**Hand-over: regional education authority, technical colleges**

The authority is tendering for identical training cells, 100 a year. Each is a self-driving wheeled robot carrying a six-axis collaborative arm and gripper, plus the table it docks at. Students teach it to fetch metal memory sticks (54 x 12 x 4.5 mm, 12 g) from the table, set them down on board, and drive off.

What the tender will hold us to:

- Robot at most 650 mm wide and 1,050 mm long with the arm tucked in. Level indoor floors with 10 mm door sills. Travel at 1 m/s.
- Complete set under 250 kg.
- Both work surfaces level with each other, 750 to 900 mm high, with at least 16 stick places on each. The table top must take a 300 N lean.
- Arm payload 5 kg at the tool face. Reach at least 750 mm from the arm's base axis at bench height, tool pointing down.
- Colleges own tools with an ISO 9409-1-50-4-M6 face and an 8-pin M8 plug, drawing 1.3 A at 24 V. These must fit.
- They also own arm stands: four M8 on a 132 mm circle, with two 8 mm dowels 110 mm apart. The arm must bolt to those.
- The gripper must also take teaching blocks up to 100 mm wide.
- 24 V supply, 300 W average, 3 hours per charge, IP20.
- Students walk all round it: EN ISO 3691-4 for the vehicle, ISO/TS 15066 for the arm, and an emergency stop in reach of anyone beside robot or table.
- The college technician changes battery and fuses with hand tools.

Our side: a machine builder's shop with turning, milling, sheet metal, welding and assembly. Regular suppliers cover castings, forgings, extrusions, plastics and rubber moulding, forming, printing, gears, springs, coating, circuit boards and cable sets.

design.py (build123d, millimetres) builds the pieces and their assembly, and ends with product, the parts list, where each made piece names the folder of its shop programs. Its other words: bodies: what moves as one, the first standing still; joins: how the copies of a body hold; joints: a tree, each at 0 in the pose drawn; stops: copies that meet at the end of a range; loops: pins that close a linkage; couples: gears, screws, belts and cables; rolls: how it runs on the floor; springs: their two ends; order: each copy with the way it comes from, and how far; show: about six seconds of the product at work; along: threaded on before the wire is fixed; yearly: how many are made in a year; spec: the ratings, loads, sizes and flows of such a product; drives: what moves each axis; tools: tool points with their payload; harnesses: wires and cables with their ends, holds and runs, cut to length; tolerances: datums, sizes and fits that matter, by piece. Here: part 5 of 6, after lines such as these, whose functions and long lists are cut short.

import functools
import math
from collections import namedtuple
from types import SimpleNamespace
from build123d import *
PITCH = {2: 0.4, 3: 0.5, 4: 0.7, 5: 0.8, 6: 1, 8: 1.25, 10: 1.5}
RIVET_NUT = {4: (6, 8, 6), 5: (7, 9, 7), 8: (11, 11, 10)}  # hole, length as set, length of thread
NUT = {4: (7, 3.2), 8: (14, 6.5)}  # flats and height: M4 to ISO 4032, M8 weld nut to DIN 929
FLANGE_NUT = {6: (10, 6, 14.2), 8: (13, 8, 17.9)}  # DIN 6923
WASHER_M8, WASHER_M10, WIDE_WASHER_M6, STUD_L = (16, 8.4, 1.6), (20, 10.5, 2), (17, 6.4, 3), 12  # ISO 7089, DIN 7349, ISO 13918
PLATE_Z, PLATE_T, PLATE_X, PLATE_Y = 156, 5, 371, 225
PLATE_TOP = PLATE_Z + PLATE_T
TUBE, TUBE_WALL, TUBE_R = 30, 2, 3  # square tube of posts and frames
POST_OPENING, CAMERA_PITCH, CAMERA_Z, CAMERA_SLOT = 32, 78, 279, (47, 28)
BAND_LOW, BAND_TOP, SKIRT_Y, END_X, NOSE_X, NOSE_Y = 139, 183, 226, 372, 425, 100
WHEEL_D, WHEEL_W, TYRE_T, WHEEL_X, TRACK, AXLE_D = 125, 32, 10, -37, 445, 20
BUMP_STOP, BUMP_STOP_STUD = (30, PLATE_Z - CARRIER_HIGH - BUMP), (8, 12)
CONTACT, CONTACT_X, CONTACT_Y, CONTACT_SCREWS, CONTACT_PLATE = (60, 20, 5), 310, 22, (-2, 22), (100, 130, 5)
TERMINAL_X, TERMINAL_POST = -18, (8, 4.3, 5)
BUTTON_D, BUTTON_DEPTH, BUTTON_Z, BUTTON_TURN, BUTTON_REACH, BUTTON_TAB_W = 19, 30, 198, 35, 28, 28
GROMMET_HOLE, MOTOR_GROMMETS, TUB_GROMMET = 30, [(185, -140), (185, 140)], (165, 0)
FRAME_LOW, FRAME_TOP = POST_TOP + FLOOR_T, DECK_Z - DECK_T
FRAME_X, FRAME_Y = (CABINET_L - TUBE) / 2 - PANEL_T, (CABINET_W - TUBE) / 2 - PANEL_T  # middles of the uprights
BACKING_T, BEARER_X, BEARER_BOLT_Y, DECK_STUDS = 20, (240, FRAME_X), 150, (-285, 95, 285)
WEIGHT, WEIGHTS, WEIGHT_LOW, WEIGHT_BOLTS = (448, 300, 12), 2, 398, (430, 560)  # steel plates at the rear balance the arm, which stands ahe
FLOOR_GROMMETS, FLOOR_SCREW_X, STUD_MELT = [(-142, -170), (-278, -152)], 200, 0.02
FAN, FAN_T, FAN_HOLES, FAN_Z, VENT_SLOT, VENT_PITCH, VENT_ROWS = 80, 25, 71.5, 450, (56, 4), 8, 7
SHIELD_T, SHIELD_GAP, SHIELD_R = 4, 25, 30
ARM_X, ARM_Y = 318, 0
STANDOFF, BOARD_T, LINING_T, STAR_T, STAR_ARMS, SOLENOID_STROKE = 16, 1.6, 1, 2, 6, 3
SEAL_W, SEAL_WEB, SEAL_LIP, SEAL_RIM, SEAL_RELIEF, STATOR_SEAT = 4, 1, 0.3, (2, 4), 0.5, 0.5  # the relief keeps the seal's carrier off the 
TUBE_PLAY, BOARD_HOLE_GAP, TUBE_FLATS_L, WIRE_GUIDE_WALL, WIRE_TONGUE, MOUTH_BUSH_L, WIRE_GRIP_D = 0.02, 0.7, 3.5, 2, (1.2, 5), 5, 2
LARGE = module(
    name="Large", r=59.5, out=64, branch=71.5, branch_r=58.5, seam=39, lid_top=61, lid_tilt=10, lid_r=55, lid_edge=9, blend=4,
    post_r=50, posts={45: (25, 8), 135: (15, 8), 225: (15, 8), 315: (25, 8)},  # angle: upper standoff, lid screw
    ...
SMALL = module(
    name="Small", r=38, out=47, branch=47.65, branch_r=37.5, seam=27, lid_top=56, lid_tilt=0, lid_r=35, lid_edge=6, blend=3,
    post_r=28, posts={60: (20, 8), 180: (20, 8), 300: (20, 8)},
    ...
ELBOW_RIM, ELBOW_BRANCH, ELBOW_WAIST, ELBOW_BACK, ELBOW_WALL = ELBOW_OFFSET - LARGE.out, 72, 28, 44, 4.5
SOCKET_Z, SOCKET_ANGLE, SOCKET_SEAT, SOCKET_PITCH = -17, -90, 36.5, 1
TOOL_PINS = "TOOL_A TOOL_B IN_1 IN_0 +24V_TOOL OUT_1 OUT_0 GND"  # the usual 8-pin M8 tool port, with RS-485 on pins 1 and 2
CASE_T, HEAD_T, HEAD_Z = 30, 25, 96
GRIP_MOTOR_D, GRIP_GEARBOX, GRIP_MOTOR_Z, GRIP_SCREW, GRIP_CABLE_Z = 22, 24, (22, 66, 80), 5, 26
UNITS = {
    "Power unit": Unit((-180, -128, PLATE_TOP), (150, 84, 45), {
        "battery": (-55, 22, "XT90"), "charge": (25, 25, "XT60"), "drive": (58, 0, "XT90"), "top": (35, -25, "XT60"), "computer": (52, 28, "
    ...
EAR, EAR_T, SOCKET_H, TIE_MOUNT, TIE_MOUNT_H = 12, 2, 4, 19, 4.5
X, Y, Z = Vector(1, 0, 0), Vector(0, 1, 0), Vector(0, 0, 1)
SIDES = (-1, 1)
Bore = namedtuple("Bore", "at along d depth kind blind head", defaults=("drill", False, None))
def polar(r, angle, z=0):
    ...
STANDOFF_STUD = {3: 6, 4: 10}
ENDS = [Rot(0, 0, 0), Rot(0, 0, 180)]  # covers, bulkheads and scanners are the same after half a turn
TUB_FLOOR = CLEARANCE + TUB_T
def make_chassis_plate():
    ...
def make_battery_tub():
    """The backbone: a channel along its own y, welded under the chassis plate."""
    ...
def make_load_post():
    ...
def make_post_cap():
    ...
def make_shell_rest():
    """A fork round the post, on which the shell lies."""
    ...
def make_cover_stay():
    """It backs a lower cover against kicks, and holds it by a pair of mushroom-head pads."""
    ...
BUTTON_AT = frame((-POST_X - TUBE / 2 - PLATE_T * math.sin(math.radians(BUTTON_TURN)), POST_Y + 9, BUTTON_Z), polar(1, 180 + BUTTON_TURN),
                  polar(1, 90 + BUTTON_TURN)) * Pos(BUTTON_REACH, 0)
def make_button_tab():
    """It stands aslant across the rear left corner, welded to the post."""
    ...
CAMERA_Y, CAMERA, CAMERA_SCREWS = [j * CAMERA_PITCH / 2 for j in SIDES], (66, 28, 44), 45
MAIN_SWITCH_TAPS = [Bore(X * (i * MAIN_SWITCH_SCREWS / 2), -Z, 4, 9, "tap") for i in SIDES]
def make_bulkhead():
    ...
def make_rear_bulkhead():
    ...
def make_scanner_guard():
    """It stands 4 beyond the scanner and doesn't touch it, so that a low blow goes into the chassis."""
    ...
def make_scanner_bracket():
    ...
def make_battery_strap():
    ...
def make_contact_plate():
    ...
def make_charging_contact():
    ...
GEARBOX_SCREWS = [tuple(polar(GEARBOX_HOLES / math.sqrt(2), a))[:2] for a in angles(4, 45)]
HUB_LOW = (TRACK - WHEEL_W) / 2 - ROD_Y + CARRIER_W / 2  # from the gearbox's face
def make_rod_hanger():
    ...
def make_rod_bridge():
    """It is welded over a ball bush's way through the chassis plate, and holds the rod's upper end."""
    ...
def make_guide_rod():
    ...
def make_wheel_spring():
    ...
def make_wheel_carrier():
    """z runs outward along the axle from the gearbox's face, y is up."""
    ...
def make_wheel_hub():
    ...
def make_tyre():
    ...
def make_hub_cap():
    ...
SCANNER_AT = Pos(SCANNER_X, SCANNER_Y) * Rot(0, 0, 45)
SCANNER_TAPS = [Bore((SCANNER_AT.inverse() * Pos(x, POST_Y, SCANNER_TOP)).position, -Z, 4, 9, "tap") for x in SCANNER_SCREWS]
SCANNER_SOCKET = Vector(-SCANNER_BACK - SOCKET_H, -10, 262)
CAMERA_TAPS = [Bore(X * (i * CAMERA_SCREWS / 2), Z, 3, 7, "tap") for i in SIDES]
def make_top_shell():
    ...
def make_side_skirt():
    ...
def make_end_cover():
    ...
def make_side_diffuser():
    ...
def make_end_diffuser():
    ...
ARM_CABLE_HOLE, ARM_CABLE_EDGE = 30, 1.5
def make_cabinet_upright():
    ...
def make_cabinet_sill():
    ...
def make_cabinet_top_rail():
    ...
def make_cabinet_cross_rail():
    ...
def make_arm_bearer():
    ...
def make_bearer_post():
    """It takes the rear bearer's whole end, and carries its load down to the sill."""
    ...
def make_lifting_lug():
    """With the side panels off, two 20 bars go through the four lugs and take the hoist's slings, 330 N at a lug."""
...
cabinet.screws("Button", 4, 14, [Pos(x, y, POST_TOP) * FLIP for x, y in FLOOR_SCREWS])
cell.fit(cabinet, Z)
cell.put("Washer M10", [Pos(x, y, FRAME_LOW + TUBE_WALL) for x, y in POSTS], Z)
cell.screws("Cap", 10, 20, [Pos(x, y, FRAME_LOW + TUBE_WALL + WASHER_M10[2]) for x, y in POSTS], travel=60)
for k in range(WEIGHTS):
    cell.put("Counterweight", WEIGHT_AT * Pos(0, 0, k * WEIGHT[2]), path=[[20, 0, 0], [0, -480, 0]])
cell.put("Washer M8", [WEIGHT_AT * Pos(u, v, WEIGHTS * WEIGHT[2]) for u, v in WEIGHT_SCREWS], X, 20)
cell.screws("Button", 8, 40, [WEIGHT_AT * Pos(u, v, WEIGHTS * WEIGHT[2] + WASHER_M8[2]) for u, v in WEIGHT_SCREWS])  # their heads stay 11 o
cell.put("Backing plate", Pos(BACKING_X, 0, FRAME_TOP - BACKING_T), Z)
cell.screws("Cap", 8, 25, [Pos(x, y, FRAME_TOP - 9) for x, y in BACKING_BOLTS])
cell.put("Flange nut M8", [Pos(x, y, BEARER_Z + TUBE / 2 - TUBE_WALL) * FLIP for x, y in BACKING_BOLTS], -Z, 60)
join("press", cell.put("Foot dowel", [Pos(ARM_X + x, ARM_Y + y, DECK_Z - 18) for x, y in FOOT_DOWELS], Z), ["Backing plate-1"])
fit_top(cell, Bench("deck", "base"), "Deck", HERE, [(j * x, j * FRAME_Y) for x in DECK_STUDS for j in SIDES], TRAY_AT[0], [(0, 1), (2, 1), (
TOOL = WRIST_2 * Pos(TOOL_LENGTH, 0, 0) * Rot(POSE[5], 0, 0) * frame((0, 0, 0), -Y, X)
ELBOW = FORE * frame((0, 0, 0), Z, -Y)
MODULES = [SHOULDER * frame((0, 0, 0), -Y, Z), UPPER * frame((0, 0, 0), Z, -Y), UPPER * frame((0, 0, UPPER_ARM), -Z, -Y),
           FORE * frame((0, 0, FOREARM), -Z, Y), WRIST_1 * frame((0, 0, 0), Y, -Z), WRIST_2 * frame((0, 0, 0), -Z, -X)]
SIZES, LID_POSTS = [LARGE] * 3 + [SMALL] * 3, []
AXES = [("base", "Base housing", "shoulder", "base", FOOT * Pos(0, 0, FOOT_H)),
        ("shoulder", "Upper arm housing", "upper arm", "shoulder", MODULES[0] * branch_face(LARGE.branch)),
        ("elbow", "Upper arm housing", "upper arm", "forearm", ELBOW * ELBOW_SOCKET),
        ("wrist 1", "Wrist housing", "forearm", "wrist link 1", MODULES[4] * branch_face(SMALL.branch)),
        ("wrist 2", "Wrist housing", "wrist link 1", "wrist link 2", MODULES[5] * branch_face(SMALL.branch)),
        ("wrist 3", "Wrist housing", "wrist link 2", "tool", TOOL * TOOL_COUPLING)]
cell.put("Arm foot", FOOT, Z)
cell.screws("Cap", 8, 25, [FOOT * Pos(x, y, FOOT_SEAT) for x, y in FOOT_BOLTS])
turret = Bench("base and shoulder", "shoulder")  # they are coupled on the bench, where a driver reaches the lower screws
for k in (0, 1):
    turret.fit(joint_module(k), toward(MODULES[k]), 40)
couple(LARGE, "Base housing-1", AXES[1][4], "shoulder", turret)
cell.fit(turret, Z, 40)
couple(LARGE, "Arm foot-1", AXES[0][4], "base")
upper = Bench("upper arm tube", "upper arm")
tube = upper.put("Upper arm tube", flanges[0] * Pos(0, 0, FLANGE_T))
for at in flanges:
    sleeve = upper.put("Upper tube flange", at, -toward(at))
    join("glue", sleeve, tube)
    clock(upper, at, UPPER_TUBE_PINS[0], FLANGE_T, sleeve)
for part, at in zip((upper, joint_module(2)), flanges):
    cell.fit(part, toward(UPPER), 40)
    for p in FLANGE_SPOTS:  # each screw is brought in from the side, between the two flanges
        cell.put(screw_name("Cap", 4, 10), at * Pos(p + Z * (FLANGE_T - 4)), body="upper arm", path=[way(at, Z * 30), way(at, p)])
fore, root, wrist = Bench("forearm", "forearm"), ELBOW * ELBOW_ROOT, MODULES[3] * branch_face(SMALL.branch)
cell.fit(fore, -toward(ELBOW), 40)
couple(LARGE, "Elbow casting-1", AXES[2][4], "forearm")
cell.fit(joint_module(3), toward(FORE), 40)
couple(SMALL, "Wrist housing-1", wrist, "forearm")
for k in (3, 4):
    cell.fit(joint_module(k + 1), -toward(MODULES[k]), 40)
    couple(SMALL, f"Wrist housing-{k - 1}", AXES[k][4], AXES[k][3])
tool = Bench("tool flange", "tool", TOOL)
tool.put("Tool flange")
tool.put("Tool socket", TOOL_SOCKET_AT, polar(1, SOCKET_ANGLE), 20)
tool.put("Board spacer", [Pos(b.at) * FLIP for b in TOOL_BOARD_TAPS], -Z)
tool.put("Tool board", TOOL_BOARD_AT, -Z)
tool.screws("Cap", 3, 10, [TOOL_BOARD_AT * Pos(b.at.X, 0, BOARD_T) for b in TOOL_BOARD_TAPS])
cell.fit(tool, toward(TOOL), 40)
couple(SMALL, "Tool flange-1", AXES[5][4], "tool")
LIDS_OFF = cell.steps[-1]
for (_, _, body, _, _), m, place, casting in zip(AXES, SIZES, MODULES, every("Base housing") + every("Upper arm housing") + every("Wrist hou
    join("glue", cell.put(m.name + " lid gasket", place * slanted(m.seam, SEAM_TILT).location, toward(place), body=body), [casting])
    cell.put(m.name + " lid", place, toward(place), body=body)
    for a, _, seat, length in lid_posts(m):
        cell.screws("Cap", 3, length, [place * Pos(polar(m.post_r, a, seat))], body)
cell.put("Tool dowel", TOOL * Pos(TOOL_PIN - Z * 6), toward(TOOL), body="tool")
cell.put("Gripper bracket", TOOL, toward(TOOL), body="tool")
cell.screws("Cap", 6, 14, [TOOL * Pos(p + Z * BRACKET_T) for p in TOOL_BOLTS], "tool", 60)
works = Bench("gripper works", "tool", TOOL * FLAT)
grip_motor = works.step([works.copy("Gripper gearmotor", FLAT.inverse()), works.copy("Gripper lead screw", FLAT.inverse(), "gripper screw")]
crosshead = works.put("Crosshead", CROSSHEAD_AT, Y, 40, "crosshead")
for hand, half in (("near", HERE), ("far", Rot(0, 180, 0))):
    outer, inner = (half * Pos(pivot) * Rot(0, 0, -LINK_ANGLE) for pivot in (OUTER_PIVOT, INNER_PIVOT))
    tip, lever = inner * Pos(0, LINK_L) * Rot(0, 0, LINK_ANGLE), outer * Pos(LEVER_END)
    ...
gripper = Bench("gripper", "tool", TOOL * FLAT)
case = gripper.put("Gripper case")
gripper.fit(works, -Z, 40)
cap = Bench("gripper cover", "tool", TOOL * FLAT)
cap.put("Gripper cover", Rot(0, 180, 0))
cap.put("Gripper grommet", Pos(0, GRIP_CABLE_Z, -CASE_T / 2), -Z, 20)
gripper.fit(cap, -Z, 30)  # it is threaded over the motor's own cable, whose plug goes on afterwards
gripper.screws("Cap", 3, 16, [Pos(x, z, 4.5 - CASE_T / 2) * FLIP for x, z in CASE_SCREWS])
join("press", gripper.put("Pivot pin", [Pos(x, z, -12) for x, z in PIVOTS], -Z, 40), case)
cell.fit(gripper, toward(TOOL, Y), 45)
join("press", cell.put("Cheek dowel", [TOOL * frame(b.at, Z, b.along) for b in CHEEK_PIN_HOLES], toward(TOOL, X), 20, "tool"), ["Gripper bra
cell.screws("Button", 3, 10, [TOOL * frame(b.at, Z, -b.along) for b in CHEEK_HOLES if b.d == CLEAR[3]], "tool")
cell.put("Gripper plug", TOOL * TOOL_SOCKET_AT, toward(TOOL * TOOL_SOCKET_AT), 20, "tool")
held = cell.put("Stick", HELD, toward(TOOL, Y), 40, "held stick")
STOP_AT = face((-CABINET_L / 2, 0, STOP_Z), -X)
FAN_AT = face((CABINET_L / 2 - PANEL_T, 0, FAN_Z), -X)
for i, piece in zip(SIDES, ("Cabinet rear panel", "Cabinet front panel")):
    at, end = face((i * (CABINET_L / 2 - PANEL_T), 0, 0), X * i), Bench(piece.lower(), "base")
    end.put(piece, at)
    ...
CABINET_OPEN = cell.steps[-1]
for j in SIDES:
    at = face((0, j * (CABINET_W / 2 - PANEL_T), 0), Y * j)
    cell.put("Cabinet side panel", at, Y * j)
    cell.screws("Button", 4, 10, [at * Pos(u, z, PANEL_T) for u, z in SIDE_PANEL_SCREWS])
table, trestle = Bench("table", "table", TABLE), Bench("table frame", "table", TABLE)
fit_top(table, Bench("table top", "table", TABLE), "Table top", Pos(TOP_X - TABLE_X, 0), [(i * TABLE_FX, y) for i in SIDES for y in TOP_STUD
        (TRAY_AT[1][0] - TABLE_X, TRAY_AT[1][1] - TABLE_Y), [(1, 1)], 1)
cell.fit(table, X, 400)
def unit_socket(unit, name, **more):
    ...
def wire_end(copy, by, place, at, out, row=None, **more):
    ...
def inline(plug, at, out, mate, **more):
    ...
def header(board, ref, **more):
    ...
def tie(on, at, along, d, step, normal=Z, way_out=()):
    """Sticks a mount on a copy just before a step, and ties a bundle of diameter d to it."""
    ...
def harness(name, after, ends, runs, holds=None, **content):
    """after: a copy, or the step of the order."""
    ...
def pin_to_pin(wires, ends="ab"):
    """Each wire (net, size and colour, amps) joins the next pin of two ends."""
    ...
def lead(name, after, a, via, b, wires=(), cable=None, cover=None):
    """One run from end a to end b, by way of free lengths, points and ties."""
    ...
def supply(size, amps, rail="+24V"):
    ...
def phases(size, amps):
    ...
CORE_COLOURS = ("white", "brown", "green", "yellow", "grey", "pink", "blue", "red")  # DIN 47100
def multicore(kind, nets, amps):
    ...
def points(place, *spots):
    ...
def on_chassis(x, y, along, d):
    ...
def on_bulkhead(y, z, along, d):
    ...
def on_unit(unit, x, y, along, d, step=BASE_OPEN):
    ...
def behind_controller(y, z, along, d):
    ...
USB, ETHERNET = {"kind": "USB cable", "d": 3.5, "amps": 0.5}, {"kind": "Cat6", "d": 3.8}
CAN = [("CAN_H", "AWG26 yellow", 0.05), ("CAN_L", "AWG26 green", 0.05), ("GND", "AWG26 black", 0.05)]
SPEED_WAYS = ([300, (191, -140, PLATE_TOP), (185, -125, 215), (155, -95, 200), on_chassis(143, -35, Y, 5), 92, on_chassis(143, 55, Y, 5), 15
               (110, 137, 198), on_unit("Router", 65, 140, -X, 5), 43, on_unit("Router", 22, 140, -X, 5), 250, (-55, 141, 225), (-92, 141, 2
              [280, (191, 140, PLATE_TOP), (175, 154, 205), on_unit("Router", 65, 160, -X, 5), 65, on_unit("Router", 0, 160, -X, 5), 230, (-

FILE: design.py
# The lugs go under their screws on the bench; the rest of what lies in the tub is reached through its mouth before the end cover goes on.
harness("Charging", COVERS_OFF, {"unit": unit_socket("Power unit", "charge"),
                                **{pole: wire_end(screw, "ring M4", HERE, (CONTACT_X + TERMINAL_X, j * CONTACT_Y, TUB_FLOOR + TERMINAL_POST[2]), -X, Z,
                                                  after=TERMINAL_SCREWS[-1])
                                   for screw, j, pole in zip(TERMINAL_SCREWS, SIDES, ("plus", "minus"))}},
        [["plus", 64, "fork"], ["minus", 64, "fork"], {"via": ["fork", 320, [*TUB_GROMMET, 110], [*TUB_GROMMET, PLATE_TOP], [155, -8, 225], [110, -12, 230],
                                                               "tie", 305, [0, -45, 230], [-45, -95, 255], [-125, -108, 275], "unit"], "cover": "braid"}],
        {"fork": {"at": [225, 0, 64], "along": [-1, 0, 0]}, "tie": on_unit("Wheel controller", 55, -14, -X, 7, COVERS_OFF)},
        wires=[["CHARGE", "plus.1", "unit.1", "AWG14 silicone red", 20], ["GND", "minus.1", "unit.2", "AWG14 silicone black", 20]])
harness("Computer supply", BASE_OPEN, {"a": unit_socket("Power unit", "computer"), "b": unit_socket("Computer", "power"),
                                       "c": unit_socket("Power unit", "data"), "d": unit_socket("Computer", "data")},
        [{"via": via, "cover": "twisted"} for via in (["a", 165, [-105, -108, 238], [-60, -92, 195], "tie 1"], ["c", 180, [-110, -115, 242], [-60, -96, 195], "tie 1"],
                                                      ["tie 1", 166, "tie 2"], ["tie 2", 135, [198, -58, 232], "b"], ["tie 2", 150, [212, -72, 235], "d"])],
        {"tie 1": on_chassis(-12, -82, X, 4.5), "tie 2": on_chassis(150, -82, X, 4.5)},
        wires=pin_to_pin(supply("AWG20", 1.5)) + pin_to_pin(CAN, "cd"))
lead("Router supply", BASE_OPEN, unit_socket("Power unit", "router"),
     [255, (-165, -88, 240), (-90, -86, 205), (-18, -76, 182), behind_controller(-35, 173, Y, 3.5), 190, (0, 50, 178), (-5, 80, 225)],
     unit_socket("Router", "power"), supply("AWG20", 0.3), cover="twisted")
lead("Safety supply", BASE_OPEN, unit_socket("Power unit", "safety"),
     [200, (-222, -90, 240), (-330, -100, 228), on_bulkhead(-70, 226, Y, 3.5), 145, on_bulkhead(70, 226, Y, 3.5), 200, (-330, 100, 228), (-222, 90, 240)],
     unit_socket("Safety controller", "power"), supply("AWG20", 1.5), cover="twisted")
lead("Contactor coils", BASE_OPEN, unit_socket("Safety controller", "contactor"),
     [220, (-98, 96, 250), (-18, 80, 200), behind_controller(20, 186, -Y, 4.8), 200, (0, -45, 200), (8, -82, 262)], unit_socket("Contactor pair", "coil"),
     cable=multicore("4x0.25 cable", "COIL_1 COIL_2 GND FEEDBACK", 0.3))
lead("Wheel controller data", BASE_OPEN, unit_socket("Computer", "usb"), [195, (150, 6, 275)], unit_socket("Wheel controller", "usb"), cable=USB)
for k, y in enumerate(CAMERA_Y, 1):
    lead(f"Camera {k}", BASE_OPEN, wire_end(f"Depth camera-{k}", "USB-C", HERE, (END_X, y, CAMERA_Z), -X, Y), [120],
         unit_socket("Computer", f"camera {k}"), cable=USB)
lead("Computer network", BASE_OPEN, unit_socket("Computer", "net"), [295, (205, 85, 300), (120, 118, 290)], unit_socket("Router", "computer"), cable=ETHERNET)
lead("Safety network", BASE_OPEN, unit_socket("Safety controller", "net"), [215, (-78, 128, 275)], unit_socket("Router", "safety"), cable=ETHERNET)
for k, name, via in ((1, "front scanner", [250, (280, 155, 240), (200, 200, 185), on_chassis(130, 212, -X, 5.4), 175, on_chassis(-40, 212, -X, 5.4), 270,
                                           (-110, 205, 215), (-152, 178, 300)]),
                     (2, "rear scanner", [145, (-325, -130, 245), on_bulkhead(-45, 212, Y, 5.4), 92, on_bulkhead(45, 212, Y, 5.4), 240, (-325, 95, 250), (-272, 106, 305)])):
    lead(name.capitalize(), BASE_OPEN, wire_end(f"Safety laser scanner-{k}", "M12 8", ENDS[k - 1] * SCANNER_AT, SCANNER_SOCKET, -X), via,
         unit_socket("Safety controller", name),
         cable=multicore("8x0.14 screened cable", "+24V GND OSSD_1 OSSD_2 TX+ TX- RX+ RX-", 0.3))
harness("Ultrasonic sensors", COVERS_OFF,
        {"unit": unit_socket("Computer", "sonar"), **{side: wire_end(f"Ultrasonic sensor-{k}", "JST PH 3", at, (0, 0, 0), -Z, X, keyed=f"labelled {side}")
                                                      for k, side, at in zip((1, 2), ("right", "left"), SONARS)}},
        [["right", 135, "fork"], ["left", 135, "fork"], {"via": ["fork", 285, [200, 8, 125], [170, 7, PLATE_TOP], [190, 16, 232], "unit"], "cover": "braid"}],
        {"fork": tie("Chassis plate-1", (300, 0, PLATE_Z), -X, 3, COVERS_OFF, -Z, [Y * 45, X * 140])},
        wires=[[net, f"{side}.{k}", f"unit.{pin}", f"AWG28 {colour}", 0.05] for side, own in (("right", 3), ("left", 4))
               for k, (net, pin, colour) in enumerate((("+5V", 1, "red"), ("GND", 2, "black"), (f"ECHO_{side.upper()}", own, "yellow")), 1)])
for k, name, along, places, trunk in ((1, "front lights", -X, [(270, -188), (130, -212), (-20, -212)], [146, "tie 1", 153, "tie 2", 170, [-100, -175, 238]]),
                                      (2, "rear lights", -Y, [(-337, 110), (-337, 10), (-337, -90)],
                                       [103, "tie 1", 103, "tie 2", 165, [-300, -125, 190], [-262, -128, 238]])):
    harness(name.capitalize(), BASE_OPEN,
            {"unit": unit_socket("Power unit", name), **{which: wire_end(f"{which.title()} LED strip-{k}", "lead", at, (0, 0, 0), X, Y)
                                                         for which, at in zip(("side", "end"), LED_ENDS[2 * k - 2:])}},
            [["side", 142, *points(ENDS[k - 1], (342, -214, 177), (330, -180, 174)), "fork"],
             ["end", 158, *points(ENDS[k - 1], (362, -216, 179), (342, -176, 174)), "fork"], {"via": ["fork", *trunk, "unit"], "cover": "braid"}],
            {hold: on_chassis(x, y, along, 3.5) for hold, (x, y) in zip(("fork", "tie 1", "tie 2"), places)},
            wires=[[net, f"{which}.{pin}", f"unit.{pin}", f"AWG26 {colour}", 0.25] for which in ("side", "end")
                   for pin, (net, colour) in enumerate((("+24V", "red"), ("GND", "black"), ("DATA", "green")), 1)])
lead("Power button", BASE_OPEN, wire_end("Power button-1", "solder", BUTTON_AT, (0, 0, -BUTTON_DEPTH - 7), -Z, X, pitch=BUTTON_D / 2),
     [120, (-325, 135, 198), on_bulkhead(70, BUTTON_Z, -Y, 2.4), 145, on_bulkhead(-70, BUTTON_Z, -Y, 2.4), 215, (-310, -135, 210), (-245, -156, 238)],
     unit_socket("Power unit", "button"), [("ON", "AWG26 white", 0.01), ("GND", "AWG26 black", 0.01)], cover="twisted")

# ---------------------------------------------------------------- cabinet: four cables come up from the base, and all but the supply part at plugs just above its floor that pass the grommets
(X1, Y1), (X2, Y2) = FLOOR_GROMMETS
NET_PLUG, SAFETY_PLUG, STOP_PLUG = ((x, y, FRAME_LOW + 70) for x, y in ((X1 + 16, Y1), (X2 + 8, Y2), (X2 - 8, Y2)))


def below(unit, name):
    return unit_socket(unit, name, after=BASE_OPEN["put"][-1])


def up_controller(x, d):
    (_, y, z), (_, width, height), _ = UNITS["Arm controller"]
    return tie("Arm controller-1", (x, y - width / 2, z + height - 15), Z, d, CABINET_OPEN, -Y)


lead("Cabinet supply", CABINET_OPEN, below("Power unit", "top"), [350, (X1 - 4, Y1, FRAME_LOW), (-146, -120, 480)], unit_socket("Isolator", "in"),
     supply("AWG12 silicone", 25))
lead("Converter supply", CABINET_OPEN, unit_socket("Isolator", "out"), [160, (-65, -82, 485)], unit_socket("Converter", "in"), supply("AWG12 silicone", 25))
lead("Arm controller supply", CABINET_OPEN, unit_socket("Converter", "out"), [250, (160, -20, 565)], unit_socket("Arm controller", "power"),
     supply("AWG14 silicone", 12.5, "+48V"))
ARM_SAFETY = multicore("8x0.14 cable", "STOP_1 STOP_1R STOP_2 STOP_2R GUARD_1 GUARD_1R GUARD_2 GUARD_2R", 0.05)
STOP_LOOPS = multicore("6x0.14 cable", "NC_1 NC_1R NC_2 NC_2R RESET RESET_R", 0.05)
for name, cable, start, lower, plug, at, upper, end in (
        ("Arm network", ETHERNET, ("Router", "arm"),
         [150, (28, 75, 250), on_unit("Wheel controller", 22, 0, -Y, 3.8), 385, (-20, -80, 215), (-95, -160, 270), (X1 + 6, Y1, FRAME_LOW)], "RJ45", NET_PLUG,
         [260, (-112, -130, 500), (-92, -35, 445), up_controller(-90, 3.8), 150, (-120, 18, 570)], unit_socket("Arm controller", "net")),
        ("Arm safety", ARM_SAFETY, ("Safety controller", "arm"),
         [270, (-238, 138, 255), (-335, 125, 195), on_bulkhead(45, 186, -Y, 4.9), 92, on_bulkhead(-45, 186, -Y, 4.9), 345, (-320, -115, 200),
          (X2 + 5, Y2 + 8, 280), (X2 + 5, Y2, FRAME_LOW)],
         "Micro-Fit 2x4", SAFETY_PLUG, [285, (-240, -120, 485), (-160, -30, 440), up_controller(-140, 4.9), 125, (-165, 18, 556)], unit_socket("Arm controller", "safety")),
        ("Stop button", STOP_LOOPS, ("Safety controller", "stop"),
         [230, (-262, 150, 248), (-345, 135, 185), on_bulkhead(70, 175, -Y, 4.5), 143, on_bulkhead(-70, 175, -Y, 4.5), 345, (-330, -140, 190),
          (X2 - 8, Y2, 280), (X2 - 5, Y2, FRAME_LOW)],
         "Micro-Fit 2x3", STOP_PLUG, [120, tie("Counterweight-2", (TUBE / 2 - FRAME_X + WEIGHTS * WEIGHT[2], -120, 545), Z, 4.5, CABINET_OPEN, X), 220, (-280, -35, 630)],
         wire_end("Emergency stop box-1", "M12 8", STOP_AT, (0, 0, -SOCKET_H), -Z))):
    lead(f"{name} in the base", BASE_OPEN, unit_socket(*start), lower, inline(plug, at, -Z, f"{name}.a", after=CABINET_OPEN["put"][-1]), cable=cable)
    lead(name, CABINET_OPEN, inline(plug, at, Z, f"{name} in the base.b"), upper, end, cable=cable)
lead("Fan", CABINET_OPEN, wire_end("Fan-1", "lead", FAN_AT, (-25, FAN / 2, 18), Y, X), [200, (290, 24, 550)], unit_socket("Arm controller", "fan"),
     supply("AWG26", 0.1), cover="twisted")

# ---------------------------------------------------------------- arm: four fine-stranded wires run from board to board
# They lie loose where they pass a joint, and are held on both sides of it, so that neither twist nor pull reaches a crimp. Where nothing turns they are twisted as a star quad.
BOARDS, WIRE_GUIDES = ([f"{m.name} {piece}-{k % 3 + 1}" for k, m in enumerate(SIZES)] for piece in ("drive board", "wire guide"))
OVER_SHAFT = {"Large": (10, 0, 57), "Small": (-7, 0, 49)}
# From a board's outer plug over to a standoff (its angle), where the wires are tied, and down into the branch
INTO_BRANCH = {"Large": ((37, 22, 60), 45, (39, 31.7, 45), (50, 15, 26)), "Small": ((19, -10, 50), 300, (17.3, -21.2, 41), (30, -8, 28))}


def bus(size, amps, signal="AWG26"):
    return supply(f"{size} flex PTFE", amps, "+48V") + [("BUS_A", f"{signal} flex PTFE yellow", 0.05), ("BUS_B", f"{signal} flex PTFE green", 0.05)]


def into_fuse(wires):
    return [("+48V>+48V_IN", *wires[0][1:]), *wires[1:]]


def down_shaft(k):
    """From a board's inner plug to the wire guide's tongue, and on through the wire tube."""
    m, place = SIZES[k], MODULES[k]
    tongue = {"tie": WIRE_GUIDES[k], "at": spot(place, *polar(-1, m.plug_side, m.tongue + WIRE_TONGUE[1] / 2)), "along": way(place, -Z)}
    return [spot(place, *OVER_SHAFT[m.name]), tongue, *points(place, (0, 0, m.board), (0, 0, m.tube_end + 3))]


def into_branch(k, **more):
    over, angle, at, down = INTO_BRANCH[SIZES[k].name]
    place = MODULES[k]
    return [spot(place, *over), {"tie": LID_POSTS[k][angle], "at": spot(place, *at), "along": way(place, -Z), **more}, spot(place, *down)]


def backward(via):
    return [{**item, "along": [-c for c in item["along"]]} if isinstance(item, dict) else item for item in reversed(via)]


def cut_to(via, first, *lengths):
    """Gives the first stretch of a way, and the one after each hold, its free length."""
    lengths = iter(lengths)
    return [first] + [part for item in via for part in ([item, next(lengths)] if isinstance(item, dict) else [item])]


for k, (m, place, board) in enumerate(zip(SIZES, MODULES, BOARDS)):
    axis, large = AXES[k][0].capitalize(), m is LARGE
    exit_x, brake_amps = m.solenoid[0] / 2 - 2.5, 0.17 if large else 0.13
    lead(f"{axis} motor", board, wire_end(f"{m.name} stator-{k % 3 + 1}", "lead", place, polar(m.lead_r, m.lead_angle, STATOR_SEAT + m.winding), Z,
                                          polar(1, m.lead_angle + 90)), [80 if large else 55, spot(place, *polar(m.lead_r + m.lead_out, m.lead_angle, m.board + 6))],
         header(board, "J3", fitted_in_place=True), phases(*(("AWG16 PTFE", 11.5) if large else ("AWG22 PTFE", 2))))
    lead(f"{axis} brake", board, wire_end(f"{m.brake} solenoid-{k % 3 + 1}", "lead", place * brake_place(m), (exit_x, 0, m.solenoid[2]), Z, Y),
         [32 if large else 29, spot(place * brake_place(m), exit_x, 0, STANDOFF + 6)], header(board, "J4"),
         [("+12V", "AWG28 PTFE red", brake_amps), ("BRAKE", "AWG28 PTFE blue", brake_amps)])
# Each lead is threaded through its wire tube while both mouths are open, and hangs out until the next link is offered up over it.
*shaft, tongue, over = backward(down_shaft(0))
THROUGH_BACKING = points(Pos(ARM_X, ARM_Y, FRAME_TOP - BACKING_T), (ARM_CABLE_HOLE / 2, 0, -6), (0, 0, BACKING_T / 2))  # clear of the hole's edges
harness("Bus to the base", WIRE_GUIDES[0], {"a": unit_socket("Arm controller", "arm", after=LIDS_OFF["put"][-1]), "b": header(BOARDS[0], "J1", fitted_in_place=True)},
        [{"via": ["a", 285, [290, 10, 720], "tie"], "cover": "twisted"}, ["tie", 192, *THROUGH_BACKING, *shaft, "tongue", 37, over, "b"]],
        {"tie": {**tie("Arm bearer-2", (FRAME_X - TUBE / 2, ARM_Y, BEARER_Z), Z, 3.5, LIDS_OFF, -X, [Z * -80, Y * -300]), "after": LIDS_OFF["put"][-1]}, "tongue": tongue},
        wires=pin_to_pin(bus("AWG20", 5, "AWG22")))
lead("Bus to the elbow", "@upper arm tube", header(BOARDS[1], "J2"), cut_to(into_branch(1) + backward(into_branch(2, after="@elbow joint")), 37, 410, 37),
     header(BOARDS[2], "J2", after="@elbow joint"), bus("AWG20", 5), cover="twisted")
for name, k, onward, shut, lengths, between, wires in (("the shoulder", 1, 0, "@shoulder joint", (37, 185, 37), [], bus("AWG20", 5)),
                                                       ("wrist 1", 2, 3, "@wrist 1 joint", (37, 550, 38), points(ELBOW, (ELBOW_BRANCH, 0, 0)), into_fuse(bus("AWG22", 3))),
                                                       ("wrist 2", 3, 4, "@wrist 2 joint", (29, 155, 38), [], into_fuse(bus("AWG24", 3))),
                                                       ("wrist 3", 4, 5, "@wrist 3 joint", (29, 155, 38), [], into_fuse(bus("AWG24", 3)))):
    lead(f"Bus to {name}", WIRE_GUIDES[k], header(BOARDS[k], "J1", fitted_in_place=True),
         cut_to(down_shaft(k) + between + backward(into_branch(onward, after=shut)), *lengths), header(BOARDS[onward], "J2", after=shut), wires)
GRIPPED = {"by": "Wire grip-1", "at": spot(MODULES[5], 0, 0, SMALL.tube_end + 2), "along": way(MODULES[5], -Z)}
TOOL_LOOP = points(TOOL, (10, 0, -24), (21, -4, -23), (8, -8, -22))  # it lets the tool flange be plugged before it goes on
lead("Bus to the tool", WIRE_GUIDES[5], header(BOARDS[5], "J1", fitted_in_place=True), cut_to([*down_shaft(5)[:-1], GRIPPED, *TOOL_LOOP], 29, 92, 55),
     header("Tool board-1", "J1"), bus("AWG26", 3))
lead("Tool socket", "Tool board-1", wire_end("Tool socket-1", "lead", TOOL * TOOL_SOCKET_AT, (0, 0, -6), -Z, Y), [22],
     header("Tool board-1", "J2", fitted_in_place=True),
     [(net, f"AWG28 PTFE {colour}", 1.5 if net in ("+24V_TOOL", "GND") else 0.1) for net, colour in zip(TOOL_PINS.split(), CORE_COLOURS)])
lead("Gripper", "Gripper plug-1", wire_end("Tool socket-1", "M8 8", TOOL * TOOL_SOCKET_AT, PLUG_EXIT, Y, drawn="Gripper plug-1", fitted_in_place=True),
     [185, *points(TOOL, (-52, -5, 0), (-25, 45, 22), (0, CASE_T / 2, GRIP_CABLE_Z))],
     wire_end("Gripper gearmotor-1", "lead", TOOL, (0, GRIP_MOTOR_D / 2, GRIP_CABLE_Z), Y, Z),
     cable={"kind": "4x0.14 cable", "cores": [[net, str(TOOL_PINS.split().index(net) + 1), str(k + 1), CORE_COLOURS[k], amps]
                                              for k, (net, amps) in enumerate((("GND", 1.5), ("+24V_TOOL", 1.5), ("TOOL_A", 0.05), ("TOOL_B", 0.05)))]})

# ================================================================ the pieces: what is made of what, and what is bought
IRON_GREY, PANEL_GREY, ARM_GREY, LID_BLUE, GLOW, SATIN = "#4b4f53 plastic", "#38393c paint", "#6f6963 paint", "#88b4d2 plastic", "#7b74f2 plastic", "brushed stainless steel"
CHASSIS_GREY = "#a9abad paint"
CASTOR = "swivel castor, top plate 78 x 64, 125 x 32 polyurethane, 150 kg"
GEARMOTOR = "brushless bevel gear motor 24 V 250 W, 18 to 1, 12 N m, with encoder, sine-cosine safety encoder and 1 N m spring brake"
STOP = "emergency stop station, 2 NC, with reset button and M12 socket"
BUTTON = "stainless push switch M19 x 1 with its nut, momentary, flush, 5 A"
BRAKE = "brake solenoid 12 V 1.5 W, stroke 3, 4 mm pin sprung out"
LARGE_BRAKE = "brake solenoid 12 V 2 W, stroke 3, 5 mm pin sprung out"
CODE_DISC = "reflective absolute code disc {} x {} x 0.5, for the iC-PZ optical sensor"
GRIP = "brushless gear motor 22, 24 V 25 W, 0.3 N m, with encoder, RS-485 driver, strain-relieved cable and M5 lead screw"
GEAR = {m.name: f"strain wave reducer, hollow unit {m.gear}, 100 to 1, {torque} N m, hat type with crossed roller bearing"
        for m, torque in ((LARGE, 67), (SMALL, 7.8))}
BEARING = {m.name: "deep groove ball bearing {}-2RS, {}x{}x{}, with two contact seals".format(number, *m.bearing) for m, number in ((LARGE, 6805), (SMALL, 6803))}
# The rotors are ordered with their bore.
MOTOR = {m.name: f"frameless torque motor {m.stator_d} x {m.stack}, bore {m.rotor_bore}, {torque} N m, 48 V" for m, torque in ((LARGE, 1.9), (SMALL, 0.42))}


def tapped(bores):
    return [{"male": False, "d": b.d, "pitch": PITCH[b.d], "from": list(b.at), "to": list(b.at + b.along * b.depth)} for b in bores if b.kind == "tap"]


def stud(d, start, end, pitch=None):
    return [{"male": True, "d": d, "pitch": pitch or PITCH[d], "from": [0, 0, start], "to": [0, 0, end]}]


def nut_thread(d, end, start=0, pitch=None):
    return [{**stud(d, start, end, pitch)[0], "male": False}]


def rivet_nut(d, grams):
    _, length, thread = RIVET_NUT[d]
    return f"blind rivet nut M{d}, knurled, flush head", "steel", "zinc steel", grams, nut_thread(d, length, length - thread)


def flange_nut(d, grams):
    return f"serrated flange nut M{d}, class 8, zinc plated, DIN 6923", "steel, class 8", "zinc steel", grams, nut_thread(d, FLANGE_NUT[d][1])


def standoff(d, length):
    return f"hexagon standoff, male-female, M{d}x{length}", "brass", "nickel", round(0.022 * d * d * length, 1), stud(d, 0,
            -STANDOFF_STUD[d]) + tapped([Bore(Z * length, -Z, d, 2 * d + 1, "tap")])


def made(material, finish, **more):
    return {"material": material, "finish": finish, **more}


def bought(name, material=None, finish=None, grams=None, threads=None, **more):
    return {key: value for key, value in dict(bought=name, material=material, finish=finish, grams=grams, threads=threads, **more).items() if value}


AXLE_THREAD = tapped([Bore(Z * (HUB_LOW + WHEEL_W - 7), -Z, 6, 16, "tap")])
PIECES = {
    "Chassis plate": made("mild steel S235", CHASSIS_GREY),
    "Battery tub": made("mild steel S235", CHASSIS_GREY),
    "Load post": made("mild steel S235", CHASSIS_GREY),
    "Post cap": made("mild steel S235", CHASSIS_GREY),
    "Shell rest": made("mild steel S235", CHASSIS_GREY),
    "Cover stay": made("mild steel S235", CHASSIS_GREY),
    "Button tab": made("mild steel S235", CHASSIS_GREY),
    "Bulkhead": made("steel DC01", "black paint"),
    "Rear bulkhead": made("steel DC01", "black paint"),
    "Scanner guard": made("structural steel S355", "black paint"),
    "Scanner bracket": made("structural steel S355", "black paint"),
    "Battery strap": made("steel DC01", "zinc steel"),
    "Rod hanger": made("mild steel S235", "black paint"),
    "Contact plate": made("phenolic laminate", "#5a3a22 plastic"),
    "Charging contact": made("copper", "nickel"),
    "Rod bridge": made("mild steel S235", CHASSIS_GREY),
    "Guide rod": made("hardened shaft steel", "bright steel"),
    "Wheel spring": made("spring steel", "steel"),
    "Wheel carrier": made("aluminium 6061-T6", "aluminium"),
    "Wheel hub": made("aluminium 6061-T6", "black paint"),
    "Tyre": made("TPU", "#1f6fd0 plastic"),
    "Hub cap": made("aluminium 6061-T6", "aluminium"),
    "Top shell": made("ABS", IRON_GREY),
    "Side skirt": made("ABS", IRON_GREY),
    "End cover": made("ABS", "#2b2d30 plastic"),
    "Side diffuser": made("acrylic", GLOW),
    "End diffuser": made("acrylic", GLOW),
    "Cabinet upright": made("mild steel S235", PANEL_GREY),
    "Cabinet sill": made("mild steel S235", PANEL_GREY),
    "Cabinet top rail": made("mild steel S235", PANEL_GREY),
    "Cabinet cross rail": made("mild steel S235", PANEL_GREY),
    "Arm bearer": made("mild steel S235", PANEL_GREY),
    "Bearer post": made("mild steel S235", PANEL_GREY),
    "Lifting lug": made("mild steel S235", PANEL_GREY),
    "Counterweight": made("mild steel S235", PANEL_GREY),
    "Backing plate": made("aluminium 6061-T6", "aluminium"),
    "Cabinet floor": made("aluminium 5052-H32", "aluminium"),
    "Deck": made("stainless steel 304", SATIN),
    "Cabinet side panel": made("steel DC01", PANEL_GREY),
    "Cabinet front panel": made("steel DC01", PANEL_GREY),
    "Cabinet rear panel": made("steel DC01", PANEL_GREY),
    "Table leg": made("mild steel S235", PANEL_GREY),
    "Table short rail": made("mild steel S235", PANEL_GREY),
    "Table long rail": made("mild steel S235", PANEL_GREY),
    "Table dock rail": made("mild steel S235", PANEL_GREY),
    "Anchor lug": made("mild steel S235", PANEL_GREY),
    "Table top": made("stainless steel 304", SATIN),
    "Table side panel": made("steel DC01", PANEL_GREY),
    "Table end panel": made("steel DC01", PANEL_GREY),
    "Table dock panel": made("steel DC01", PANEL_GREY),
    "Side shield": made("acrylic", "clear"),
    "End shield": made("acrylic", "clear"),
    "Dock bar": made("stainless steel 304", SATIN),
    "Dock block": made("aluminium 6061-T6", "aluminium"),
    "Tray plate": made("aluminium 5052-H32", "aluminium"),
    "Tray": made("PA12", "black plastic"),
    "Arm foot": made("aluminium 6061-T6", "aluminium"),
    "Base housing": made("aluminium A356", ARM_GREY),
    "Upper arm housing": made("aluminium A356", ARM_GREY),
    "Wrist housing": made("aluminium A356", ARM_GREY),
    "Elbow casting": made("aluminium A356", ARM_GREY),
    "Upper arm tube": made("aluminium 6061-T6", "aluminium"),
    "Upper tube flange": made("aluminium 6061-T6", "aluminium"),
    "Forearm tube": made("aluminium 6061-T6", "aluminium"),
    "Forearm tube end": made("aluminium 6061-T6", "aluminium"),
    "Tool flange": made("aluminium 6061-T6", "aluminium"),
    "Tool board": made("FR4", "green plastic"),
    "Large lid": made("PC-ABS", LID_BLUE),
    "Small lid": made("PC-ABS", LID_BLUE),
    "Large lid gasket": made("foam", "#d8dde0 rubber"),
    "Small lid gasket": made("foam", "#d8dde0 rubber"),
    "Large output flange": made("aluminium 7075-T6", "aluminium"),
    "Small output flange": made("aluminium 7075-T6", "aluminium"),
    "Large motor shaft": made("alloy steel 42CrMo4", "bright steel"),
    "Small motor shaft": made("alloy steel 42CrMo4", "bright steel"),
    "Large wire tube": made("aluminium 6061-T6", "aluminium"),
    "Small wire tube": made("aluminium 6061-T6", "aluminium"),
    "Large encoder hub": made("aluminium 7075-T6", "aluminium"),
    "Small encoder hub": made("aluminium 7075-T6", "aluminium"),
    "Large seal carrier": made("aluminium 6061-T6", "aluminium"),
    "Small seal carrier": made("aluminium 6061-T6", "aluminium"),
    "Large friction washer": made("phosphor bronze", "bronze"),
    "Small friction washer": made("phosphor bronze", "bronze"),
    "Brake pin guide": made("alloy steel 42CrMo4", "blackened steel"),
    "Small brake pin guide": made("alloy steel 42CrMo4", "blackened steel"),
    "Large wire guide": made("phenolic laminate", "#5a3a22 plastic"),
    "Small wire guide": made("phenolic laminate", "#5a3a22 plastic"),
    "Large brake star": made("spring steel", "steel"),
    "Small brake star": made("spring steel", "steel"),
    "Large drive board": made("FR4", "green plastic"),
    "Small drive board": made("FR4", "green plastic"),
    "Large slide ring": made("rubber EPDM", "#85807b rubber"),
    "Small slide ring": made("rubber EPDM", "#85807b rubber"),
    "Large seal band": made("rubber NBR", "#c4c7c8 rubber"),
    "Small seal band": made("rubber NBR", "#c4c7c8 rubber"),
    "Gripper bracket": made("aluminium 6061-T6", "aluminium"),
    "Gripper case": made("aluminium 6061-T6", "aluminium"),
    "Gripper cover": made("aluminium 6061-T6", "aluminium"),
    "Inner link": made("aluminium 7075-T6", "aluminium"),
    "Outer link": made("aluminium 7075-T6", "aluminium"),
    "Finger": made("aluminium 6061-T6", "aluminium"),
    "Finger pad": made("rubber NBR", "black rubber"),
    "Crosshead": made("phosphor bronze", "bronze"),
    "Castor plate": bought(CASTOR, "steel", "blackened steel", 260),
    "Castor fork": bought(CASTOR, "steel", "blackened steel", 480),
    "Castor wheel": bought(CASTOR, "PA6", "black plastic", 250),
    "Castor tread": bought(CASTOR, "polyurethane", "#46474a plastic", 90),
    "Right wheel gearmotor": bought(GEARMOTOR + ", right hand", "aluminium and steel", "black paint", 3900,
                                    tapped([Bore(Vector(x, y), -Z, 6, 12, "tap") for x, y in GEARBOX_SCREWS])),
    "Left wheel gearmotor": bought(GEARMOTOR + ", left hand", "aluminium and steel", "black paint", 3900,
                                   tapped([Bore(Vector(x, y), -Z, 6, 12, "tap") for x, y in GEARBOX_SCREWS])),
    "Right wheel gearmotor shaft": bought(GEARMOTOR + ", right hand", "steel", "bright steel", 320, AXLE_THREAD),
    "Left wheel gearmotor shaft": bought(GEARMOTOR + ", left hand", "steel", "bright steel", 320, AXLE_THREAD),
    "Wheel key": bought("parallel key DIN 6885 A 6x6x20", "steel", "steel", 5),
    "Guide bush": bought("linear ball bush 16 x 28 x 70, long, 1230 N", "bearing steel", "bright steel", 145),
    "Bump stop": bought("rubber buffer 30x40 with M8 stud", "rubber on steel", "black rubber", 48, stud(BUMP_STOP_STUD[0], 0, -BUMP_STOP_STUD[1])),
    "Battery": bought("lithium NMC battery 24 V 40 Ah with protection board, fuse, thermistor and CAN port", "cells in a plastic case", "#2a4f8f plastic", 7500),
    "Safety laser scanner": bought("safety laser scanner, 270 degrees, 24 V 6 W, fields switched over safe Ethernet", "aluminium and PC", "black plastic", 1200, tapped(SCANNER_TAPS)),
    "Depth camera": bought("depth camera, USB 5 V 2 W", "aluminium and glass", "black plastic", 90, tapped(CAMERA_TAPS)),
    "Ultrasonic sensor": bought("twin ultrasonic sensor 5 V", "plastic", "black plastic", 15),
    "Power unit": bought("power distribution unit 24 V 60 A with fuses, charge switch, LED driver and CAN ports", "aluminium case", "aluminium", 800),
    "Safety controller": bought("safety controller 24 V 5 W, two channels, with speed monitor, delayed outputs and safe Ethernet", "plastic case", "#e8c400 plastic", 500),
    "Contactor pair": bought("two safety contactors in series, 24 V 40 A, with coil suppression", "plastic case", "light grey plastic", 700),
    "Router": bought("dual-band wireless router 24 V 5 W", "plastic case", "white plastic", 200),
    "Wheel controller": bought("dual brushless motor controller 24 V, 2 x 30 A peak, with brake outputs and two-channel inputs for safe stop and safe torque off",
                               "aluminium case", "black paint", 600),
    "Computer": bought("fanless computer 24 V 25 W, with CAN port", "aluminium case", "aluminium", 800),
    "Arm controller": bought("arm controller 48 V DC with two-channel safety board, current distributor with 5 A slow fuse and braking absorber", "sheet steel case",
                             "light grey paint", 8000),
    "Converter": bought("DC-DC converter 24 V to 48 V, 600 W", "aluminium case", "aluminium", 1900),
    "Isolator": bought("two-pole DC circuit breaker 25 A in a box", "plastic case", "light grey plastic", 300),
    "Fan": bought("fan 80 x 25, 24 V 2 W", "PBT", "black plastic", 85),
    "Emergency stop box": bought(STOP, "PC", "#e8cf00 plastic", 190, tapped(STOP_TAPS)),
    "Emergency stop button": bought(STOP, "PC", "#c8202a plastic", 30),
    "Reset button": bought(STOP, "PC", "black plastic", 15),
    "Cable grommet": bought("rubber grommet 30x24x5", "rubber", "black rubber", 5, flexible=True),
    "Gripper grommet": bought("rubber grommet 8x4x3", "rubber", "black rubber", 0.5, flexible=True),
    "Tie mount": bought("self-adhesive cable tie mount 19x19", "PA66", "white plastic", 0.7),
    "Foam pad": bought("self-adhesive EPDM foam pad 150x120x10", "foam", "black rubber", 25),
    "Battery foam band": bought("self-adhesive EPDM foam strip 20x5, 900 long", "foam", "black rubber", 13),
    "Rubber washer": bought("rubber washer 10x4x2", "rubber EPDM", "black rubber", 0.2),
    "Side foam tape": bought("double-sided acrylic foam tape, 19 wide, 1.1 thick, cut for a skirt", "foam", "white plastic", 9),
    "End foam tape": bought("double-sided acrylic foam tape, 19 wide, 1.1 thick, cut for an end cover", "foam", "white plastic", 5),
    "Skirt spacer": bought("aluminium spacer 10x4.3x6", "aluminium", "aluminium", 1),
    "Board spacer": bought("aluminium spacer 6x3.2x2.5", "aluminium", "aluminium", 0.14),
    "Weld stud": bought("weld stud M6 x 12, ISO 13918 PT, stainless A2", "stainless steel 304", "stainless steel", 2.5, stud(6, 1, STUD_L)),
    "Rivet nut M4": bought(*rivet_nut(4, 1.1)),
    "Rivet nut M5": bought(*rivet_nut(5, 1.7)),
    "Rivet nut M8": bought(*rivet_nut(8, 5)),
    "Nut M4": bought("ISO4032 M4"),
    "Cap nut M8": bought("DIN1587 M8", finish="stainless steel"),
    "Weld nut M8": bought("hexagon weld nut M8, DIN 929", "steel", CHASSIS_GREY, 5.3, nut_thread(8, NUT[8][1])),
    "Flange nut M6": bought(*flange_nut(6, 3.8)),
    "Flange nut M8": bought(*flange_nut(8, 8)),
    "Washer M10": bought("ISO7089 M10"),
    "Washer M8": bought("ISO7089 M8"),
    "Wide washer M6": bought("heavy plain washer 17x6.4x3, zinc plated", "steel", "zinc steel", 4.6),
    "Terminal post": bought("tinned copper spacer 8x4.3x5", "copper", "nickel", 1.6),
    "Power button": bought(BUTTON, "stainless steel 304", "stainless steel", 25, stud(BUTTON_D, 0, -16, 1)),
    "Power button nut": bought(BUTTON, "nickel brass", "nickel", 4.2, nut_thread(BUTTON_D, 3, pitch=1)),
    "Battery switch": bought("two-pole DC load-break switch 63 A for panels, with padlockable handle", "PA66", "#c8202a plastic", 220, tapped(MAIN_SWITCH_TAPS)),
    "Brake release switch": bought("stainless push switch M19 x 1, latching, flush, 5 A", "stainless steel 304", "stainless steel", 25, stud(BUTTON_D, 0, -16, 1)),
    "Charging socket": bought("round panel socket M19 x 1, 2 touch-proof contacts, 15 A, with leads", "PA66", "black plastic", 14, stud(BUTTON_D, 0, -16, 1)),
    "Panel nut M19": bought("thin panel nut M19 x 1", "nickel brass", "nickel", 4.2, nut_thread(BUTTON_D, 3, pitch=1)),
    "Cover catch": bought("pair of self-adhesive mushroom-head pads 25x25, engaged", "nylon on acrylic foam tape", "black plastic", 1.6),
    "Dock bar plug": bought("ribbed tube plug 30x30, grey", "LDPE", "grey plastic", 8),
    "Foot dowel": bought("ISO2338 8x24"),
    "Tool dowel": bought("ISO2338 6x10"),
    "Tube pin": bought("ISO2338 4x6"),
    "Flange dowel": bought("ISO2338 4x10"),
    "Cheek dowel": bought("pull dowel 4 m6 x 10, tapped M2 in one end", "hardened steel", "bright steel", 0.9, tapped(CHEEK_PIN_PULL)),
    "Pivot pin": bought("ISO2338 4x24"),
    "Knuckle pin": bought("ISO2338 4x20"),
    "Lever pin": bought("ISO2338 3x18"),
    "Standoff M3x15": bought(*standoff(3, 15)),
    "Standoff M3x16": bought(*standoff(3, STANDOFF)),
    "Standoff M3x20": bought(*standoff(3, 20)),
    "Standoff M3x25": bought(*standoff(3, 25)),
    "Standoff M4x25": bought(*standoff(4, SHIELD_GAP)),
    "Table glide": bought("non-slip rubber foot, push-in, for 30x30 tube", "rubber SBR", "black rubber", 14),
    "Dock buffer": bought("rubber buffer 15x13 with M4 stud", "rubber on steel", "black rubber", 6, stud(4, 0, -10)),
    "Long dock buffer": bought("rubber buffer 15x20 with M4 stud", "rubber on steel", "black rubber", 7.5, stud(4, 0, -10)),
    "Stick": bought("metal memory stick, the workpiece", "zinc", "bright steel", 12, prop=True),
    "Large flexspline": bought(GEAR["Large"], "alloy steel", "grey steel", 690),
    "Small flexspline": bought(GEAR["Small"], "alloy steel", "grey steel", 205),
    "Large circular spline": bought(GEAR["Large"], "bearing steel", "bright steel", 480, tapped(spline_taps(LARGE))),
    "Small circular spline": bought(GEAR["Small"], "bearing steel", "bright steel", 150, tapped(spline_taps(SMALL))),
    "Large wave generator": bought(GEAR["Large"], "bearing steel", "bright steel", 140),
    "Small wave generator": bought(GEAR["Small"], "bearing steel", "bright steel", 40),
    "Large stator": bought(MOTOR["Large"], "laminated steel and copper", "copper", 430),
    "Small stator": bought(MOTOR["Small"], "laminated steel and copper", "copper", 130),
    "Large rotor": bought(MOTOR["Large"], "steel with neodymium magnets", "nickel", 220),
    "Small rotor": bought(MOTOR["Small"], "steel with neodymium magnets", "nickel", 55),
    "Large bearing inner ring": bought(BEARING["Large"], "bearing steel", "bright steel", 7),
    "Small bearing inner ring": bought(BEARING["Small"], "bearing steel", "bright steel", 2.5),
    "Large bearing outer ring": bought(BEARING["Large"], "bearing steel", "bright steel", 15),
    "Small bearing outer ring": bought(BEARING["Small"], "bearing steel", "bright steel", 5.5),
    "Large bearing O-ring": bought("ORING 37x1.5", "rubber NBR"),
    "Small bearing O-ring": bought("ORING 26x1.5", "rubber NBR"),
    "Large mouth bush": bought("nylon collar bush 10x13x6", "PA66", "white plastic", 0.4),
    "Small mouth bush": bought("nylon collar bush 6x7.5x6", "PA66", "white plastic", 0.15),
    "Wire grip": bought("slit rubber strain-relief bush 2x7.5x6", "rubber NBR", "black rubber", 0.3, flexible=True),
    "Large preload washer": bought("wave spring washer for a bearing, 36.6 x 30.8 x 0.4, 60 N", "spring steel", "steel", 1, flexible=True),
    "Small preload washer": bought("wave spring washer for a bearing, 25.6 x 21.4 x 0.3, 40 N", "spring steel", "steel", 0.5, flexible=True),
    "Large shaft seal": bought("rotary shaft seal 35x42x4, NBR", "rubber NBR", "black rubber", 3),
    "Small shaft seal": bought("rotary shaft seal 22x28x4, NBR", "rubber NBR", "black rubber", 1.8),
    "Large brake spring": bought("disc spring for ball bearings, 39.6 x 25.5 x 0.5, 110 N", "spring steel", "blackened steel", 2.8),
    "Small brake spring": bought("disc spring for ball bearings, 27.7 x 17.3 x 0.4, 80 N", "spring steel", "blackened steel", 1.15),
    "Large circlip": bought("external circlip DIN 471 25x1.2", "spring steel", "blackened steel", 1.9, flexible=True),
    "Small circlip": bought("external circlip DIN 471 17x1", "spring steel", "blackened steel", 0.8, flexible=True),
    "Large motor encoder ring": bought(CODE_DISC.format(*LARGE.encoder_d[:2]), "stainless steel", "bright steel", 2.4),
    "Small motor encoder ring": bought(CODE_DISC.format(*SMALL.encoder_d[:2]), "stainless steel", "bright steel", 2),
    "Large output encoder ring": bought(CODE_DISC.format(LARGE.encoder_d[2], LARGE.tube_neck), "stainless steel", "bright steel", 2.1),
    "Small output encoder ring": bought(CODE_DISC.format(SMALL.encoder_d[2], SMALL.tube_neck), "stainless steel", "bright steel", 1.6),
    "Large brake solenoid": bought(LARGE_BRAKE, "steel and copper", "zinc steel", 13),
    "Large brake pin": bought(LARGE_BRAKE, "hardened steel", "bright steel", 5),
    "Brake solenoid": bought(BRAKE, "steel and copper", "zinc steel", 7),
    "Brake pin": bought(BRAKE, "hardened steel", "bright steel", 1.5),
    "Gripper gearmotor": bought(GRIP, "steel", "steel", 120),

    "Gripper lead screw": bought(GRIP, "stainless steel", "bright steel", 8, stud(GRIP_SCREW, GRIP_MOTOR_Z[2] + 1, GRIP_SCREW_TIP)),
    "Tool socket": bought("M8 panel connector, 8 pins, with leads", "brass", "nickel", 5, stud(8, 0, -6, SOCKET_PITCH) + stud(8, 2.5, 8, SOCKET_PITCH)),
    "Gripper plug": bought("M8 angled plug, 8 pins, with cable clamp", "TPU and brass", "black plastic", 5, nut_thread(8, 8, 2.5, SOCKET_PITCH)),
    "Side LED strip": bought("side-lit colour LED strip 24 V 6 W, self-adhesive", "silicone on flexible board", GLOW, 20),
    "End LED strip": bought("side-lit colour LED strip 24 V 3 W, self-adhesive", "silicone on flexible board", GLOW, 11),
    **{name: bought(f"{STANDARD[kind]}{d}x{length}", finish="blackened steel") for name, (kind, d, length) in SCREWS.items()},
}
for name, entry in PIECES.items():
    if "bought" not in entry:
        entry["folder"] = name.lower().replace(" ", "_")


def copies(name, piece):
    return [at * piece for at in PLACES[name]]


if __name__ == "__main__":
    assembly = Compound(children=[
        *copies("Chassis plate", make_chassis_plate()),  # Chassis plate
        *copies("Battery tub", make_battery_tub()),  # Battery tub
        *copies("Load post", make_load_post()),  # Load post
        *copies("Post cap", make_post_cap()),  # Post cap
        *copies("Shell rest", make_shell_rest()),  # Shell rest
        *copies("Cover stay", make_cover_stay()),  # Cover stay
        *copies("Button tab", make_button_tab()),  # Button tab
        *copies("Bulkhead", make_bulkhead()),  # Bulkhead
        *copies("Rear bulkhead", make_rear_bulkhead()),  # Rear bulkhead
        *copies("Scanner guard", make_scanner_guard()),  # Scanner guard
        *copies("Scanner bracket", make_scanner_bracket()),  # Scanner bracket
        *copies("Battery strap", make_battery_strap()),  # Battery strap
        *copies("Rod hanger", make_rod_hanger()),  # Rod hanger
        *copies("Contact plate", make_contact_plate()),  # Contact plate
        *copies("Charging contact", make_charging_contact()),  # Charging contact
        *copies("Rod bridge", make_rod_bridge()),  # Rod bridge
        *copies("Guide rod", make_guide_rod()),  # Guide rod
        *copies("Wheel spring", make_wheel_spring()),  # Wheel spring
        *copies("Wheel carrier", make_wheel_carrier()),  # Wheel carrier
        *copies("Wheel hub", make_wheel_hub()),  # Wheel hub
        *copies("Tyre", make_tyre()),  # Tyre
        *copies("Hub cap", make_hub_cap()),  # Hub cap
        *copies("Top shell", make_top_shell()),  # Top shell
        *copies("Side skirt", make_side_skirt()),  # Side skirt
        *copies("End cover", make_end_cover()),  # End cover
        *copies("Side diffuser", make_side_diffuser()),  # Side diffuser
        *copies("End diffuser", make_end_diffuser()),  # End diffuser
        *copies("Cabinet upright", make_cabinet_upright()),  # Cabinet upright
        *copies("Cabinet sill", make_cabinet_sill()),  # Cabinet sill
        *copies("Cabinet top rail", make_cabinet_top_rail()),  # Cabinet top rail
        *copies("Cabinet cross rail", make_cabinet_cross_rail()),  # Cabinet cross rail
        *copies("Arm bearer", make_arm_bearer()),  # Arm bearer
        *copies("Bearer post", make_bearer_post()),  # Bearer post
        *copies("Lifting lug", make_lifting_lug()),  # Lifting lug
        *copies("Counterweight", make_counterweight()),  # Counterweight
        *copies("Backing plate", make_backing_plate()),  # Backing plate
        *copies("Cabinet floor", make_cabinet_floor()),  # Cabinet floor
        *copies("Deck", make_deck()),  # Deck
        *copies("Cabinet side panel", make_cabinet_side_panel()),  # Cabinet side panel
        *copies("Cabinet front panel", make_cabinet_front_panel()),  # Cabinet front panel
        *copies("Cabinet rear panel", make_cabinet_rear_panel()),  # Cabinet rear panel
        *copies("Table leg", make_table_leg()),  # Table leg
        *copies("Table short rail", make_table_short_rail()),  # Table short rail
        *copies("Table long rail", make_table_long_rail()),  # Table long rail
        *copies("Table dock rail", make_table_dock_rail()),  # Table dock rail
        *copies("Anchor lug", make_anchor_lug()),  # Anchor lug
        *copies("Table top", make_table_top()),  # Table top
        *copies("Table side panel", make_table_side_panel()),  # Table side panel
        *copies("Table end panel", make_table_end_panel()),  # Table end panel
        *copies("Table dock panel", make_table_dock_panel()),  # Table dock panel
        *copies("Side shield", make_side_shield()),  # Side shield
        *copies("End shield", make_end_shield()),  # End shield
        *copies("Dock bar", make_dock_bar()),  # Dock bar
        *copies("Dock block", make_dock_block()),  # Dock block
        *copies("Tray plate", make_tray_plate()),  # Tray plate
        *copies("Tray", make_tray()),  # Tray
        *copies("Arm foot", make_arm_foot()),  # Arm foot
        *copies("Base housing", make_base_housing()),  # Base housing
        *copies("Upper arm housing", make_upper_arm_housing()),  # Upper arm housing
        *copies("Wrist housing", make_wrist_housing()),  # Wrist housing
        *copies("Elbow casting", make_elbow_casting()),  # Elbow casting
        *copies("Upper arm tube", make_upper_arm_tube()),  # Upper arm tube
        *copies("Upper tube flange", make_upper_tube_flange()),  # Upper tube flange
        *copies("Forearm tube", make_forearm_tube()),  # Forearm tube
        *copies("Forearm tube end", make_forearm_tube_end()),  # Forearm tube end
        *copies("Tool flange", make_tool_flange()),  # Tool flange
        *copies("Tool board", make_tool_board()),  # Tool board
        *copies("Large lid", make_large_lid()),  # Large lid
        *copies("Small lid", make_small_lid()),  # Small lid
        *copies("Large lid gasket", make_large_lid_gasket()),  # Large lid gasket
        *copies("Small lid gasket", make_small_lid_gasket()),  # Small lid gasket
        *copies("Large output flange", make_large_output_flange()),  # Large output flange
        *copies("Small output flange", make_small_output_flange()),  # Small output flange
        *copies("Large motor shaft", make_large_motor_shaft()),  # Large motor shaft
        *copies("Small motor shaft", make_small_motor_shaft()),  # Small motor shaft
        *copies("Large wire tube", make_large_wire_tube()),  # Large wire tube
        *copies("Small wire tube", make_small_wire_tube()),  # Small wire tube
        *copies("Large encoder hub", make_large_encoder_hub()),  # Large encoder hub
        *copies("Small encoder hub", make_small_encoder_hub()),  # Small encoder hub
        *copies("Large seal carrier", make_large_seal_carrier()),  # Large seal carrier
